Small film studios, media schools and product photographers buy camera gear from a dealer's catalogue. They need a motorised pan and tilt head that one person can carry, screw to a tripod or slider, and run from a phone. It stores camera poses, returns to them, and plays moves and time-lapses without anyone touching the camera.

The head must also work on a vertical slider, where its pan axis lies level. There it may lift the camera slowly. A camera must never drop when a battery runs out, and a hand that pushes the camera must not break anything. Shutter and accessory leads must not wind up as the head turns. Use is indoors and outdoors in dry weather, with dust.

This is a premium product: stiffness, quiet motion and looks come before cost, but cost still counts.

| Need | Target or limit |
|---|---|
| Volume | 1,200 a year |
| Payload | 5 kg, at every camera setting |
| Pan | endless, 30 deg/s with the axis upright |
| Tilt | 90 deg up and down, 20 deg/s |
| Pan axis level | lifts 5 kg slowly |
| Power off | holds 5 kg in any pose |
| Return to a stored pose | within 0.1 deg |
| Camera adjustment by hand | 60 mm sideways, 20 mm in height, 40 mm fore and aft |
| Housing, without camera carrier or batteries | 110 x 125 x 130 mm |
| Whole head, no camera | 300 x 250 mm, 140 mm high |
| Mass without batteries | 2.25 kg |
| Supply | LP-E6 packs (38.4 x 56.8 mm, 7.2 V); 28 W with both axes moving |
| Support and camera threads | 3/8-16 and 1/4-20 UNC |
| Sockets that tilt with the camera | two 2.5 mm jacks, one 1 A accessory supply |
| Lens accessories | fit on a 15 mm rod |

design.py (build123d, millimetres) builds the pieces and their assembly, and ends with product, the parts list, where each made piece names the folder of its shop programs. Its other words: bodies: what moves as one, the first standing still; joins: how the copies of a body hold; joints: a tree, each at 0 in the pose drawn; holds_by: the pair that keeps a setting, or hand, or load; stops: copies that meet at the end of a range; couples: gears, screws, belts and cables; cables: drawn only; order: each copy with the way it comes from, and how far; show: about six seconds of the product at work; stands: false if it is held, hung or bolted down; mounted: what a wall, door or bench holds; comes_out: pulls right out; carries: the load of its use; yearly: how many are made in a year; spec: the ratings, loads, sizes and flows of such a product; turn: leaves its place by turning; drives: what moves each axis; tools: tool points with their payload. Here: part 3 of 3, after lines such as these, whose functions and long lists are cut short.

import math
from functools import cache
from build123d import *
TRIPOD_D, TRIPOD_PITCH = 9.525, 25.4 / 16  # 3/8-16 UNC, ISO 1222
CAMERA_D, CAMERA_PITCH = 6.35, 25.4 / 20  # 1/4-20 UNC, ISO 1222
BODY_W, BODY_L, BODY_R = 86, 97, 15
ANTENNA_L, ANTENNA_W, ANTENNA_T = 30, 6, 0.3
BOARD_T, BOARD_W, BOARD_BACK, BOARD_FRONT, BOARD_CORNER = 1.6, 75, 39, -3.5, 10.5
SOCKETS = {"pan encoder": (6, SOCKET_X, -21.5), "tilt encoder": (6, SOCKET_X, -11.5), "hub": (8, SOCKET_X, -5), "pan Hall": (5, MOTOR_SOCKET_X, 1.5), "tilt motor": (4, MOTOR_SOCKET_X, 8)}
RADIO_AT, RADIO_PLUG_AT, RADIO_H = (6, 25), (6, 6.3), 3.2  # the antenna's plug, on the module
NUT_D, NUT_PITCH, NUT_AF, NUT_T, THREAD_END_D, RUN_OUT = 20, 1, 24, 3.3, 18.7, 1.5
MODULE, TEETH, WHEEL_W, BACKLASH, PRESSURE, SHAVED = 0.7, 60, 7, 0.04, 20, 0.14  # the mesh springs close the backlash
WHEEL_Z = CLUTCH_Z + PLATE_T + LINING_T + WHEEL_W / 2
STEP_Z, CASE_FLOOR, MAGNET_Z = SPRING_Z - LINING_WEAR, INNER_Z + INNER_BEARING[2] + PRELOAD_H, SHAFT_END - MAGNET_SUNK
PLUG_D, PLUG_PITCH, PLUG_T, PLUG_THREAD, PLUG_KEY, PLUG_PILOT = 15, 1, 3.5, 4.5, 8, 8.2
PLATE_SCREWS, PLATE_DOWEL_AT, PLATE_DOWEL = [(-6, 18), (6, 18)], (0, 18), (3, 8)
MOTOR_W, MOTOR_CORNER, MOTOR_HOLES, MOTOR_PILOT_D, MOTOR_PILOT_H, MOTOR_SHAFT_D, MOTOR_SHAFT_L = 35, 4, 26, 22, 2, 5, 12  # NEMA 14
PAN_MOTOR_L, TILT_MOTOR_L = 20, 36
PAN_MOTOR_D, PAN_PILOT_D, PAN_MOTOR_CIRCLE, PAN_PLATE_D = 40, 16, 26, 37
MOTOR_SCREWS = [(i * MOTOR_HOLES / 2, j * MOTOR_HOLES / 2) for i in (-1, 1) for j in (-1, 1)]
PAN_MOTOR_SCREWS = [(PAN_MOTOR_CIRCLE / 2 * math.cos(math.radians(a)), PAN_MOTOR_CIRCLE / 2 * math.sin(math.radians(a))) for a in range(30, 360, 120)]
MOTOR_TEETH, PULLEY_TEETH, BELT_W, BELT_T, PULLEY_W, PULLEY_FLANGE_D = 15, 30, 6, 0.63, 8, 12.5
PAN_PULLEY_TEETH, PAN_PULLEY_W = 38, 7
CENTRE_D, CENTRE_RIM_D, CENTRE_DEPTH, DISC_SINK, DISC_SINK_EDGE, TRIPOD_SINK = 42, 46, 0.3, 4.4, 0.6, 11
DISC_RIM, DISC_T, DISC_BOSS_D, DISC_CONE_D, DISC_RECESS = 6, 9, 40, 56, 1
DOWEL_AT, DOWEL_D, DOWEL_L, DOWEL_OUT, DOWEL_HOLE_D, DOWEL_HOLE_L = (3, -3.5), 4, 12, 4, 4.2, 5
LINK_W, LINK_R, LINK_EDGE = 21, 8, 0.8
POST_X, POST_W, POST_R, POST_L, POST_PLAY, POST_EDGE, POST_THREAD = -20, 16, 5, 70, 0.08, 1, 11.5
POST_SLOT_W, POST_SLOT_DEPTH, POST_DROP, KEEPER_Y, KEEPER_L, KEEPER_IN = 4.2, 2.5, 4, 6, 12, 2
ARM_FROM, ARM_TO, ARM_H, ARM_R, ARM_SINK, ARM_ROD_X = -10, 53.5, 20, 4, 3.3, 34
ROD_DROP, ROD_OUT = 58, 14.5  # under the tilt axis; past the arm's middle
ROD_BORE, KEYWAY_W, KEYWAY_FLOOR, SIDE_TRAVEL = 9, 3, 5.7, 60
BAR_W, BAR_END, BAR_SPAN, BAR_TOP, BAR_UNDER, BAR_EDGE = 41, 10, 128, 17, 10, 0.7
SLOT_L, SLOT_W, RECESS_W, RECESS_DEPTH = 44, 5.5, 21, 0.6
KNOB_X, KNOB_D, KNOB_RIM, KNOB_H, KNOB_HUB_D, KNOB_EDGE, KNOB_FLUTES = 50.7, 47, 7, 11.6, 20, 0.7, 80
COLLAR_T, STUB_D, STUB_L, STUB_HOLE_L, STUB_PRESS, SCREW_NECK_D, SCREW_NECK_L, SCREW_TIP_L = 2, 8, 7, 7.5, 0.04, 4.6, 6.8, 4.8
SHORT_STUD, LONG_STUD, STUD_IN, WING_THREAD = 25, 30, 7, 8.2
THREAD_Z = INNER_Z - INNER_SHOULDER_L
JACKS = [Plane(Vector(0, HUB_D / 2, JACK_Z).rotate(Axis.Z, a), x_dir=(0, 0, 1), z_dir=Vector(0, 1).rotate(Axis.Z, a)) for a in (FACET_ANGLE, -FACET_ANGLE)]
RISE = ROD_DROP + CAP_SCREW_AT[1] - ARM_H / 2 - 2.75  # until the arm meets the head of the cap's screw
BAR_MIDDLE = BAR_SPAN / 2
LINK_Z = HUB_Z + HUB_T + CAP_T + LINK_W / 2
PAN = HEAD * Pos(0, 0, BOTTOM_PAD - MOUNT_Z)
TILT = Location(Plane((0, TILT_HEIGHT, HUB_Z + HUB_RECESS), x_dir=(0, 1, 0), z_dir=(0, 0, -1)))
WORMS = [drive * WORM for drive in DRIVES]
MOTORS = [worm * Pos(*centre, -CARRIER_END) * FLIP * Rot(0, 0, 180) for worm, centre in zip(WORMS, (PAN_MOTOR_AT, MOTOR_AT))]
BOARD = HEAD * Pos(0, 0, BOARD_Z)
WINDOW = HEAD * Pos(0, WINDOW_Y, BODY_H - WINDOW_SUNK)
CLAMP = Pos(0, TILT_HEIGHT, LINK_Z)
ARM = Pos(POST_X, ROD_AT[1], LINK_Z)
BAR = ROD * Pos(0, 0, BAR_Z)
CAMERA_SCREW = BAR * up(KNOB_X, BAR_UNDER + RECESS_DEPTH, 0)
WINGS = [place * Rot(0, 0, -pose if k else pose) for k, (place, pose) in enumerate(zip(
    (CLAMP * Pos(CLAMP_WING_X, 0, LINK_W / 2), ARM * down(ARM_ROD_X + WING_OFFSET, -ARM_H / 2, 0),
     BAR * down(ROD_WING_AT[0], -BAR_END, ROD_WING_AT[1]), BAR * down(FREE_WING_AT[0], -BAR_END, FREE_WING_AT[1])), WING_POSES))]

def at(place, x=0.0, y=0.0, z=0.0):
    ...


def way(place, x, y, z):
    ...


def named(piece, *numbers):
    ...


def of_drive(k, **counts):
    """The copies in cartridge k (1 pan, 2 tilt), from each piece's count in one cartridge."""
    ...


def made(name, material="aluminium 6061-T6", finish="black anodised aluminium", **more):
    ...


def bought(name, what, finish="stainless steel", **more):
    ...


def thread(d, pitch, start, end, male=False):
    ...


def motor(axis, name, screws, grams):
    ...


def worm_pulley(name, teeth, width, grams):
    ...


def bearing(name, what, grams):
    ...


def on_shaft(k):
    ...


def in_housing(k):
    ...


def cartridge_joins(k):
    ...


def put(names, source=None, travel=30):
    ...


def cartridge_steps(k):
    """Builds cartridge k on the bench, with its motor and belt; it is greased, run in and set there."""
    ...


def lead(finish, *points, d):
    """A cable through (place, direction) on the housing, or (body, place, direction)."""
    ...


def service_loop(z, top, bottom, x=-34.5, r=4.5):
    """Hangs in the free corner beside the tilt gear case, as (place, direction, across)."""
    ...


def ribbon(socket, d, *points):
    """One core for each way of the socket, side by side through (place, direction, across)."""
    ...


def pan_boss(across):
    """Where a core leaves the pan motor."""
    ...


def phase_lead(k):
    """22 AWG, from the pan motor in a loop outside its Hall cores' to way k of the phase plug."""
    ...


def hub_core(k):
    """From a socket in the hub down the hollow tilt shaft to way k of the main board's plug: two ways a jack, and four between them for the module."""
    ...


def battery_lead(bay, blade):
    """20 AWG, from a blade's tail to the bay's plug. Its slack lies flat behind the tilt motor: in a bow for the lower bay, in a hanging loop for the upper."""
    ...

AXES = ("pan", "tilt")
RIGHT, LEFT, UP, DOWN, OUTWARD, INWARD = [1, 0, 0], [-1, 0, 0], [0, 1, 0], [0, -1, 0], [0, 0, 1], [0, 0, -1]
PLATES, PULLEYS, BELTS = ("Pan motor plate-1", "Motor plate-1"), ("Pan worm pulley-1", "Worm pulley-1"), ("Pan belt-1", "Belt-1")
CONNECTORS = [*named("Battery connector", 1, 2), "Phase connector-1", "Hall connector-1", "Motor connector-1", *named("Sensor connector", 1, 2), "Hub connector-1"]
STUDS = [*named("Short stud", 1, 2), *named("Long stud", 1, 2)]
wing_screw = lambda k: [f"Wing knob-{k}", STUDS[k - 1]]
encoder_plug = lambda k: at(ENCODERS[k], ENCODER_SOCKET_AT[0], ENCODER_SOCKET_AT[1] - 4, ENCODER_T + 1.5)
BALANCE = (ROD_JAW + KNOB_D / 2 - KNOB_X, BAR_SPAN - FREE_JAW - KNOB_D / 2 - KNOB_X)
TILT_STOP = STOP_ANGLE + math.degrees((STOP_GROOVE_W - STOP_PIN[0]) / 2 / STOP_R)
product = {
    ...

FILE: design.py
    "pieces": {
        **made("Disc", threads=[thread(TRIPOD_D, TRIPOD_PITCH, (0, 0, CENTRE_DEPTH), (0, 0, DISC_T - DISC_RECESS))]),
        **made("Body"), **made("Bottom plate"), **made("Top cover"), **made("Tilt hub"), **made("Hub cap"), **made("Hub clamp"), **made("Post"),
        **made("Arm"), **made("Rod"), **made("Camera bar"), **made("Camera knob"), **made("Wing knob"),
        **made("Bearing flange", finish="aluminium"), **made("Gear case", finish="aluminium"), **made("Worm carrier", "aluminium 7075-T6", "aluminium"),
        **made("Motor plate", "aluminium 7075-T6", "aluminium"),
        **made("Output shaft", "aluminium 7075-T6", "aluminium", threads=[thread(NUT_D, NUT_PITCH, (0, 0, THREAD_Z), (0, 0, STEP_Z + RUN_OUT), True)]),
        **made("Clutch nut", "brass C360", "brass", threads=[thread(NUT_D, NUT_PITCH, (0, 0, 0), (0, 0, NUT_T))]),
        **made("Spacer", "stainless steel 304", "stainless steel"), **made("Clutch plate", "stainless steel 304", "stainless steel"),
        **made("Belt guard", "ABS", "black plastic"), **made("Friction washer", "phenolic laminate", "brown plastic"),
        **made("Bearing plug", "brass C360", "brass", threads=[thread(PLUG_D, PLUG_PITCH, (0, 0, PLUG_T), (0, 0, 0), True)]),
        **made("Worm", "case-hardening steel 16MnCr5", "steel"), **made("Worm wheel", "phosphor bronze", "bronze"),
        **made("Rod key", "stainless steel 303", "stainless steel"),
        **made("Camera screw", "stainless steel 303", "stainless steel", threads=[thread(CAMERA_D, CAMERA_PITCH, (0, 0, SCREW_NECK_L + SCREW_TIP_L), (0, 0, SCREW_NECK_L), True)]),
        **made("Grip pad", "rubber NBR", "dark grey rubber"), **made("Antenna window", "ABS", "dark grey plastic"), **made("Battery bay", "PC-ABS", "black plastic"),
        **made("Battery blade", "phosphor bronze", "gold"), **made("Main board", "FR4", "green plastic"), **made("Encoder board", "FR4", "green plastic"),
        **made("Pan motor plate", "aluminium 7075-T6", "aluminium"),
        **motor("Pan", f"flat brushless motor with Hall sensors, {PAN_MOTOR_D} x {PAN_MOTOR_L}, 0.11 N m rated at 2.4 A, 0.23 N m peak at 5 A, 1.1 ohm", PAN_MOTOR_SCREWS, 100),
        **motor("Tilt", f"stepper motor NEMA 14, 35 x 35 x {TILT_MOTOR_L}, 1.8 deg, 0.23 N m, 1.5 A", MOTOR_SCREWS, 190),
        **bearing("Main bearing", "BEARING 6805", 22), **bearing("End bearing", "BEARING 6802", 7),
        **bearing("Worm bearing", "angular contact ball bearing 705A, 5 x 14 x 5, 30 deg", 3.5),
        **bought("Motor pulley", "hubless GT2 pulley, 15 teeth, 8 wide, 5 mm D bore", "aluminium", material="aluminium 6061-T6", grams=1.2),
        **worm_pulley("Pan worm pulley", PAN_PULLEY_TEETH, PAN_PULLEY_W, 7.5), **worm_pulley("Worm pulley", PULLEY_TEETH, PULLEY_W, 5.2),
        **bought("Pan belt", "GT2 timing belt, 140 x 6", "black rubber", material="rubber CR", grams=1.1),
        **bought("Belt", "GT2 timing belt, 130 x 6", "black rubber", material="rubber CR", grams=1),

        **bought("Pan clutch spring", "disc spring DIN 2093 40 x 20.4 x 2, 3.1 free, 3100 N as set", "blackened steel", material="spring steel", grams=14.6),
        **bought("Tilt clutch spring", "disc spring DIN 2093 B 40 x 20.4 x 1.5, 2.65 free, 2370 N as set", "blackened steel", material="spring steel", grams=10.9),
        **bought("Preload spring", "disc spring for ball bearings 23.7 x 14.3 x 0.4, 0.9 free, 80 N", "blackened steel", material="spring steel", grams=0.9),
        **bought("Mesh spring", "crest-to-crest wave spring 6 x 4, 1.5 free, 6 N at 0.6", material="stainless spring steel 301", grams=0.03),
        **bought("Encoder magnet", "ring magnet 12 x 6 x 4, diametric", "nickel", grams=2.5),
        **bought("Antenna", "self-adhesive 2.4 GHz antenna, 30 x 6, with U.FL lead", "black plastic", grams=0.3),
        **bought("Battery connector", "JST VH connector, 2 ways, 10 A", "white plastic", grams=1.3), **bought("Motor connector", "JST PH connector, 4 ways, 2 A", "white plastic", grams=0.5),
        **bought("Phase connector", "JST VH connector, 3 ways, 10 A", "white plastic", grams=1.9), **bought("Hall connector", "JST PH connector, 5 ways", "white plastic", grams=0.6),
        **bought("Sensor connector", "JST PH connector, 6 ways", "white plastic", grams=0.7), **bought("Hub connector", "JST PH connector, 8 ways, 2 A", "white plastic", grams=0.9),
        **bought("Encoder connector", "JST SH connector, 6 ways", "white plastic", grams=0.2),
        **bought("Jack socket", "2.5 mm jack socket", "black plastic", grams=0.6), **bought("Module socket", "keyed 4-way link socket, 2 A", "dark grey plastic", grams=0.8),
        **bought("Cable bush", "nylon cable bush, 7 x 3.3", "white plastic", material="PA6", grams=0.1),
        **bought("Cable liner", "nylon cable sleeve, 6 x 22", "white plastic", material="PA6", grams=0.2),
        **bought("Light pipe", "ribbed press-in light pipe, 3 mm", "clear", material="PC", grams=0.1), **bought("Dowel", f"ISO2338 {DOWEL_D}x{DOWEL_L}"),
        **bought("Corner screw", "ISO4762 M4x10"), **bought("Flange screw", "ISO4762 M4x8"), **bought("Clamp screw", "ISO4762 M4x25"), **bought("Arm screw", "ISO4762 M3x20"),
        **bought("Carrier screw", "ISO4762 M3x12 12.9", "blackened steel"), **bought("Key screw", "ISO4762 M3x12"), **bought("Cap screw", "ISO4762 M3x8"), **bought("Board screw", "ISO4762 M2.5x6"),
        **bought("Stop pin", "hardened dowel pin ISO 8734, 4 x 12", "steel", grams=1.2),
        **bought("Stop button", "push button switch, 12 x 12, with red cap", "red plastic", grams=1.3),
        **bought("Encoder screw", "ISO4762 M2x5"), **bought("Mounting screw", "ISO10642 M3x10"), **bought("Plate screw", "ISO10642 M3x8"),
        **bought("Case screw", "ISO10642 M2.5x12"), **bought("Bay screw", "ISO10642 M2x5"), **bought("Motor screw", "ISO7380 M3x6"),
        **bought("Pulley set screw", "ISO4026 M3x6"), **bought("Post keeper", f"ISO4026 M4x{KEEPER_L}"), **bought("Mesh screw", "ISO7380 M3x10"),
        **bought("Guard screw", "ISO4762 M2.5x6"), **bought("Plate dowel", "ISO2338 {}x{}".format(*PLATE_DOWEL)), **bought("Short stud", f"ISO4026 M4x{SHORT_STUD}"), **bought("Long stud", f"ISO4026 M4x{LONG_STUD}"),
    },
    # Each wing screw turns in its thread to close its clamp, but is listed with that clamp's body
    "bodies": {
        "base": ["Disc-1", *on_shaft(1)],
        "housing": ["Body-1", "Bottom plate-1", "Top cover-1", "Antenna window-1", "Light pipe-1", "Main board-1", "Pan motor-1", "Tilt motor-1",
                    "Antenna-1", "Belt guard-1", *named("Guard screw", 1, 2), "Stop pin-1", "Stop button-1", *CONNECTORS, *in_housing(1), *in_housing(2)],
        **{f"{axis} worm": [PULLEYS[k - 1], *of_drive(k, Worm=1, Worm_bearing_inner_ring=2, Pulley_set_screw=1)] for k, axis in enumerate(AXES, 1)},
        **{f"{axis} wheel": [f"Worm wheel-{k}"] for k, axis in enumerate(AXES, 1)},
        **{f"{axis} rotor": [f"{axis.title()} rotor-1", f"Motor pulley-{k}"] for k, axis in enumerate(AXES, 1)},
        "hub": ["Tilt hub-1", *on_shaft(2), *named("Jack socket", 1, 2), "Module socket-1", "Cable bush-1", "Cable liner-1", "Dowel-1", "Hub cap-1", "Cap screw-1", "Hub clamp-1",
                *named("Clamp screw", 1, 2), "Post keeper-1", *wing_screw(1)],
        "arm": ["Post-1", "Arm-1", *named("Arm screw", 1, 2), *wing_screw(2)],
        "rod": ["Rod-1"],
        "bar": ["Camera bar-1", "Rod key-1", "Key screw-1", *named("Grip pad", 1, 2), *wing_screw(3), *wing_screw(4)],
        "camera screw": ["Camera screw-1", "Camera knob-1"],
    },
    # Wing studs, clutch nuts, bearing plugs, the post's keeper and the screws of both drives take thread locker.
    # The studs are greased where they run in the clamps, and post and rod stay dry: so the level clamp holds 9 N m.
    # Each carrier's foot holds the worm's thrust by friction: its pad stays dry, and its screws are tightened to 2.2 N m.
    "joins": [
        *cartridge_joins(1), *cartridge_joins(2), ["Antenna window-1", "Top cover-1", "glue"], ["Antenna-1", "Antenna window-1", "glue"],
        ["Light pipe-1", "Top cover-1", "press"],
        *([name, "Main board-1", "solder"] for name in (*CONNECTORS, "Stop button-1")), *([f"Battery blade-{k}", f"Battery bay-{(k + 1) // 2}", "overmould"] for k in (1, 2, 3, 4)),
        *([name, "Tilt hub-1", "glue"] for name in (*named("Jack socket", 1, 2), "Module socket-1", "Cable bush-1")), ["Dowel-1", "Tilt hub-1", "press"],
        ["Cable liner-1", "Output shaft-2", "glue"], ["Post-1", "Arm-1", "press"], ["Stop pin-1", "Bearing flange-2", "press"],
        *([name, "Camera bar-1", "glue"] for name in named("Grip pad", 1, 2)), ["Camera screw-1", "Camera knob-1", "press"],
        *([*wing_screw(k), "glue"] for k in (1, 2, 3, 4)),
    ],
    "joints": [
        # The clutches slip under overload. The stop pin bounds tilt and tilt clutch together, and is listed with the clutch
        {"name": "pan clutch", "type": "hinge", "on": "base", "moves": "pan wheel", "at": at(PAN, z=WHEEL_Z), "axis": UP, "holds_by": ["Friction washer-2", "Worm wheel-1"]},
        {"name": "pan", "type": "hinge", "on": "pan wheel", "moves": "housing", "at": at(PAN, z=WHEEL_Z), "axis": UP},
        {"name": "tilt", "type": "hinge", "on": "housing", "moves": "tilt wheel", "at": at(TILT, z=WHEEL_Z), "axis": OUTWARD, "range": [-90, 90]},
        {"name": "tilt clutch", "type": "hinge", "on": "tilt wheel", "moves": "hub", "at": at(TILT, z=WHEEL_Z), "axis": OUTWARD, "range": [-TILT_STOP, TILT_STOP],
         "holds_by": ["Friction washer-4", "Worm wheel-2"]},
        *({"name": f"{axis} {part}", "type": "hinge", "on": "housing", "moves": f"{axis} {part}", "at": at(place), "axis": way(worm, 0, 0, 1)}
          for axis, worm, rotor in zip(AXES, WORMS, MOTORS) for part, place in (("worm", worm), ("rotor", rotor))),
        # The post has its slot in one face only, so it goes in one way round
        {"name": "height", "type": "slide", "on": "hub", "moves": "arm", "at": at(CLAMP, POST_X), "axis": UP, "range": [-POST_DROP, RISE], "holds_by": ["Hub clamp-1", "Post-1"]},
        {"name": "level", "type": "turn-slide", "on": "arm", "moves": "rod", "at": at(ARM, ARM_ROD_X), "axis": OUTWARD, "comes_out": True,
         "range": {"slide": [BODY_L + ROD_OUT - LINK_Z, ROD_OUT + LINK_W / 2], "turn": [-180, 180]}, "holds_by": ["Arm-1", "Rod-1"]},
        {"name": "side", "type": "slide", "on": "rod", "moves": "bar", "at": at(BAR), "axis": OUTWARD, "range": [-SIDE_TRAVEL, 0], "holds_by": ["Camera bar-1", "Rod-1"]},
        {"name": "balance", "type": "turn-slide", "on": "bar", "moves": "camera screw", "at": at(CAMERA_SCREW), "axis": RIGHT, "about": UP,
         "range": {"slide": list(BALANCE), "turn": [-180, 180]}, "holds_by": ["Camera screw-1", "Camera bar-1"]},
    ],
    "stops": [*({"joint": "tilt clutch", "at": end, "between": ["Stop pin-1", "Tilt hub-1"]} for end in (-TILT_STOP, TILT_STOP)),
              *({"joint": "side", "at": end, "between": ["Rod key-1", "Rod-1"]} for end in (-SIDE_TRAVEL, 0)),
              *({"joint": "balance.slide", "at": end, "between": ["Camera knob-1", "Camera bar-1"]} for end in BALANCE),
              {"joint": "height", "at": -POST_DROP, "between": ["Post-1", "Post keeper-1"]}, {"joint": "height", "at": RISE, "between": ["Arm-1", "Cap screw-1"]}],
    "couples": [couple for k, axis in enumerate(AXES, 1) for couple in (
        {"follows": f"{axis} worm", "drive": axis, "ratio": -TEETH, "between": [f"Worm-{k}", f"Worm wheel-{k}"]},
        {"follows": f"{axis} rotor", "drive": f"{axis} worm", "between": [f"Motor pulley-{k}", PULLEYS[k - 1]], "belt": BELTS[k - 1]})],
    # Belt and worm are 32% efficient, and the worms lock themselves. Rated is at full speed on 7.2 V; peak is at a crawl.
    # Pan is 152 : 1: the motor's 0.11 N m at 760 rpm gives 5.3 N m, and its 0.23 N m at the driver's 5 A limit gives 11.2 N m.
    # Tilt is 120 : 1, and its peak is with 70% of the stepper's holding torque. It takes 4.1 N m with 5 kg at the camera screw, and 5.6 N m at the far end of the slot.
    # Each clutch nut is set on the bench by the slip that is measured: 12 N m at pan and 9 N m at tilt. To teach a pose, pan follows a hand's push under power.
    # The wheels' flanks bear 310 MPa at pan's rated torque and 470 when its clutch slips; the worm's thrust is then 570 N, under half of what its bearings bear at rest.
    "drives": [{"joint": "pan", "by": ["Pan motor-1", "Pan rotor-1"], "rated": 5.3, "peak": 11.2, "speed": 30},
               {"joint": "tilt", "by": ["Tilt motor-1", "Tilt rotor-1"], "rated": 4.5, "peak": 6.2, "speed": 20}],
    "tools": [{"on": "Camera bar-1", "at": at(BAR, KNOB_X, BAR_TOP), "payload_kg": 5}],
    "carries": [{"on": named("Grip pad", 1, 2), "newtons": 50, "way": DOWN}],
    # Rails
    #   VM    7.2 V, 6.2 A with the packs down to 6 V: two LP-E6 packs, each by its blades and two 20 AWG leads to J6 or J7 (10 A) and a 10 A Schottky diode, then the 8 A fuse F1.
    #         One pack runs the head upright; a load on a level pan axis takes both. While pan draws its peak (30 W), tilt rests on its worm with no current.
    #         It feeds both drivers, the regulator and, through the resettable 1.1 A fuse F2, the module socket (1 A). Each pack has its own protection circuit.
    #   +3V3  3.3 V, 0.5 A: the step-down converter U4, from VM. It feeds the radio controller U1, both encoders, the Hall sensors and the drivers' logic.
    # Loads
    #   pan motor, 2.4 A and 5 A at peak: three-phase driver U2 (8 A), J8 (10 A), three 22 AWG leads.    its Hall sensors: inputs of U1, J4, five cores.
    #   tilt motor, 1.5 A: stepper driver U3, J5, four cores.
    #   pan and tilt encoders: U1's SPI, J1 and J2, six cores each.    antenna: its own lead to the socket on U1.
    #   shutter jack (optocoupler U5), accessory jack (input of U1), module socket (F2 and serial line): J3, eight cores through the tilt shaft.
    #   There is no brake. U1 cuts both drivers by their enable line. So does the stop button S1, through the latch U6 and whatever U1 does, until both packs are taken out: U1 has no line that resets the latch.
    # The cores from the hub are threaded through first, and clipped into their plug afterwards. The lower bay's leads are tacked to the wall with silicone, below their bows, before the drives go in.
    # The loops let the top cover stand open on its back edge while the plugs are pushed in.
    "cables": [
        *(phase_lead(k) for k in range(3)),
        *ribbon("pan Hall", 0.7, (pan_boss(2.7), LEFT, UP), ([-21, *pan_boss(2.7)[1:]], LEFT, UP), *service_loop(49.5, 52, 36, -33.2, 4)),
        *ribbon("tilt motor", 1, (at(MOTORS[1], MOTOR_W / 2 + 2, 0, 3 - TILT_MOTOR_L), LEFT, OUTWARD), ([-20, 86, 35], LEFT, OUTWARD), *service_loop(43.5, 73, 48)),
        *ribbon("pan encoder", 0.7, (encoder_plug(0), OUTWARD, RIGHT), ([-9, 43.3, 78], LEFT, OUTWARD), ([-22, 43.3, 78], LEFT, OUTWARD), *service_loop(76, 34, 18)),
        *ribbon("tilt encoder", 0.7, (encoder_plug(1), LEFT, UP), *service_loop(63.5, 60, 38)),
        lead("grey PVC", (at(WINDOW, -4, 0, -ANTENNA_T - 0.55), RIGHT), (at(BOARD * Pos(*RADIO_AT), *RADIO_PLUG_AT, BOARD_T + RADIO_H), OUTWARD), d=1.1),
        *(hub_core(k) for k in range(SOCKETS["hub"][0])),
        *(battery_lead(bay, blade) for bay in (0, 1) for blade in (0, 1)),
    ],
    "order": [
        *cartridge_steps(1), *cartridge_steps(2),
        {"group": "bottom", "steps": [put("Bottom plate-1"), put("@pan cartridge", UP), put(named("Mounting screw", 1, 2, 3, 4), DOWN, 15),
                                      put("Belt guard-1", LEFT, 15), put(named("Guard screw", 1, 2), LEFT, 15)]},
        {"group": "board", "steps": [put("Main board-1"), put(CONNECTORS, DOWN, 10), put("Stop button-1", UP, 10)]},
        {"group": "top", "steps": [put("Top cover-1"), put("Antenna window-1", UP, 10), put("Antenna-1", DOWN, 10), put("Light pipe-1", UP, 10),
                                   put("@board", DOWN, 10), put(named("Board screw", 1, 2, 3, 4), DOWN, 15)]},
        # The bay is not pushed on, but moulded round its blades
        *({"group": f"bay {k}", "steps": [put(of_drive(k, Battery_blade=2)), put(f"Battery bay-{k}", OUTWARD, 10)]} for k in (1, 2)),
        *({"group": f"wing screw {k}", "steps": [put(f"Wing knob-{k}"), put(STUDS[k - 1], way(wing, 0, 0, -1), 12)]} for k, wing in enumerate(WINGS, 1)),
        {"group": "hub", "steps": [put("Tilt hub-1"), put("Dowel-1", OUTWARD, 10), *(put(f"Jack socket-{k}", way(Location(mouth), 0, 0, 1), 15) for k, mouth in enumerate(JACKS, 1)),
                                   put("Module socket-1", OUTWARD, 12), put("Cable bush-1", INWARD, 10)]},
        {"group": "arm", "steps": [put("Arm-1"), put("Post-1", UP, 10), put(named("Arm screw", 1, 2), DOWN)]},
        {"group": "bar", "steps": [put("Camera bar-1"), put(named("Grip pad", 1, 2), UP, 10),
                                   {"put": ["Camera screw-1"], "path": [[BAR_MIDDLE + SLOT_L / 2 - KNOB_X, 0, 0], [0, -30, 0]]}, put("Camera knob-1", DOWN)]},
        put("Body-1"), put("@bay 1", INWARD, 15), put("@bay 2", INWARD, 15), put(named("Bay screw", 1, 2, 3, 4), INWARD, 12),
        {"put": ["@tilt cartridge"], "path": [[0, 0, -2.8], [-2.4, 0, 0], [0, 0, -2.8], [-1.5, 0, 0], [0, 60, 0]]},
        put([*named("Mounting screw", 5, 6, 7, 8), "Stop pin-1"], OUTWARD, 15), put("@bottom", DOWN, 90), put(named("Corner screw", 1, 2, 3, 4), DOWN, 15),
        put("Cable liner-1", OUTWARD, 50), put("@hub", OUTWARD, 10), put(named("Flange screw", 5, 6, 7, 8), OUTWARD, 15), put("Hub cap-1", OUTWARD, 10), put("Cap screw-1", OUTWARD, 12),
        put("@top", UP, 25), put(named("Corner screw", 5, 6, 7, 8), UP, 15), put("Disc-1", DOWN, 10), put(named("Flange screw", 1, 2, 3, 4), DOWN, 15),
        put("Hub clamp-1", OUTWARD, 10), put(named("Clamp screw", 1, 2), OUTWARD, 35), put("@arm", DOWN, 35), put("Post keeper-1", RIGHT, 40), put("@wing screw 1", OUTWARD),
        put("Rod-1", OUTWARD), put("@wing screw 2", DOWN), put("@bar", OUTWARD, 45),
        {"put": ["Rod key-1"], "path": [[3, 0, 0], [0, -30, 0]]}, put("Key screw-1", UP, 20), put("@wing screw 3", DOWN), put("@wing screw 4", DOWN),
    ],
    "show": [{"move": {"tilt": 45}, "seconds": 1.2}, {"move": {"pan": -90, "tilt": -45}, "seconds": 2}, {"move": {"pan": 90, "tilt": 20}, "seconds": 2.5},
             {"move": {"pan": 0, "tilt": 0}, "seconds": 1.5}],
    "stands": False, "mounted": ["Disc-1"],
    "spec": {"grams": 1750, "volts": 7.2, "watts": 28, "mates": [["Disc-1", "3/8-16"], ["Camera screw-1", "1/4-20"]]},
}
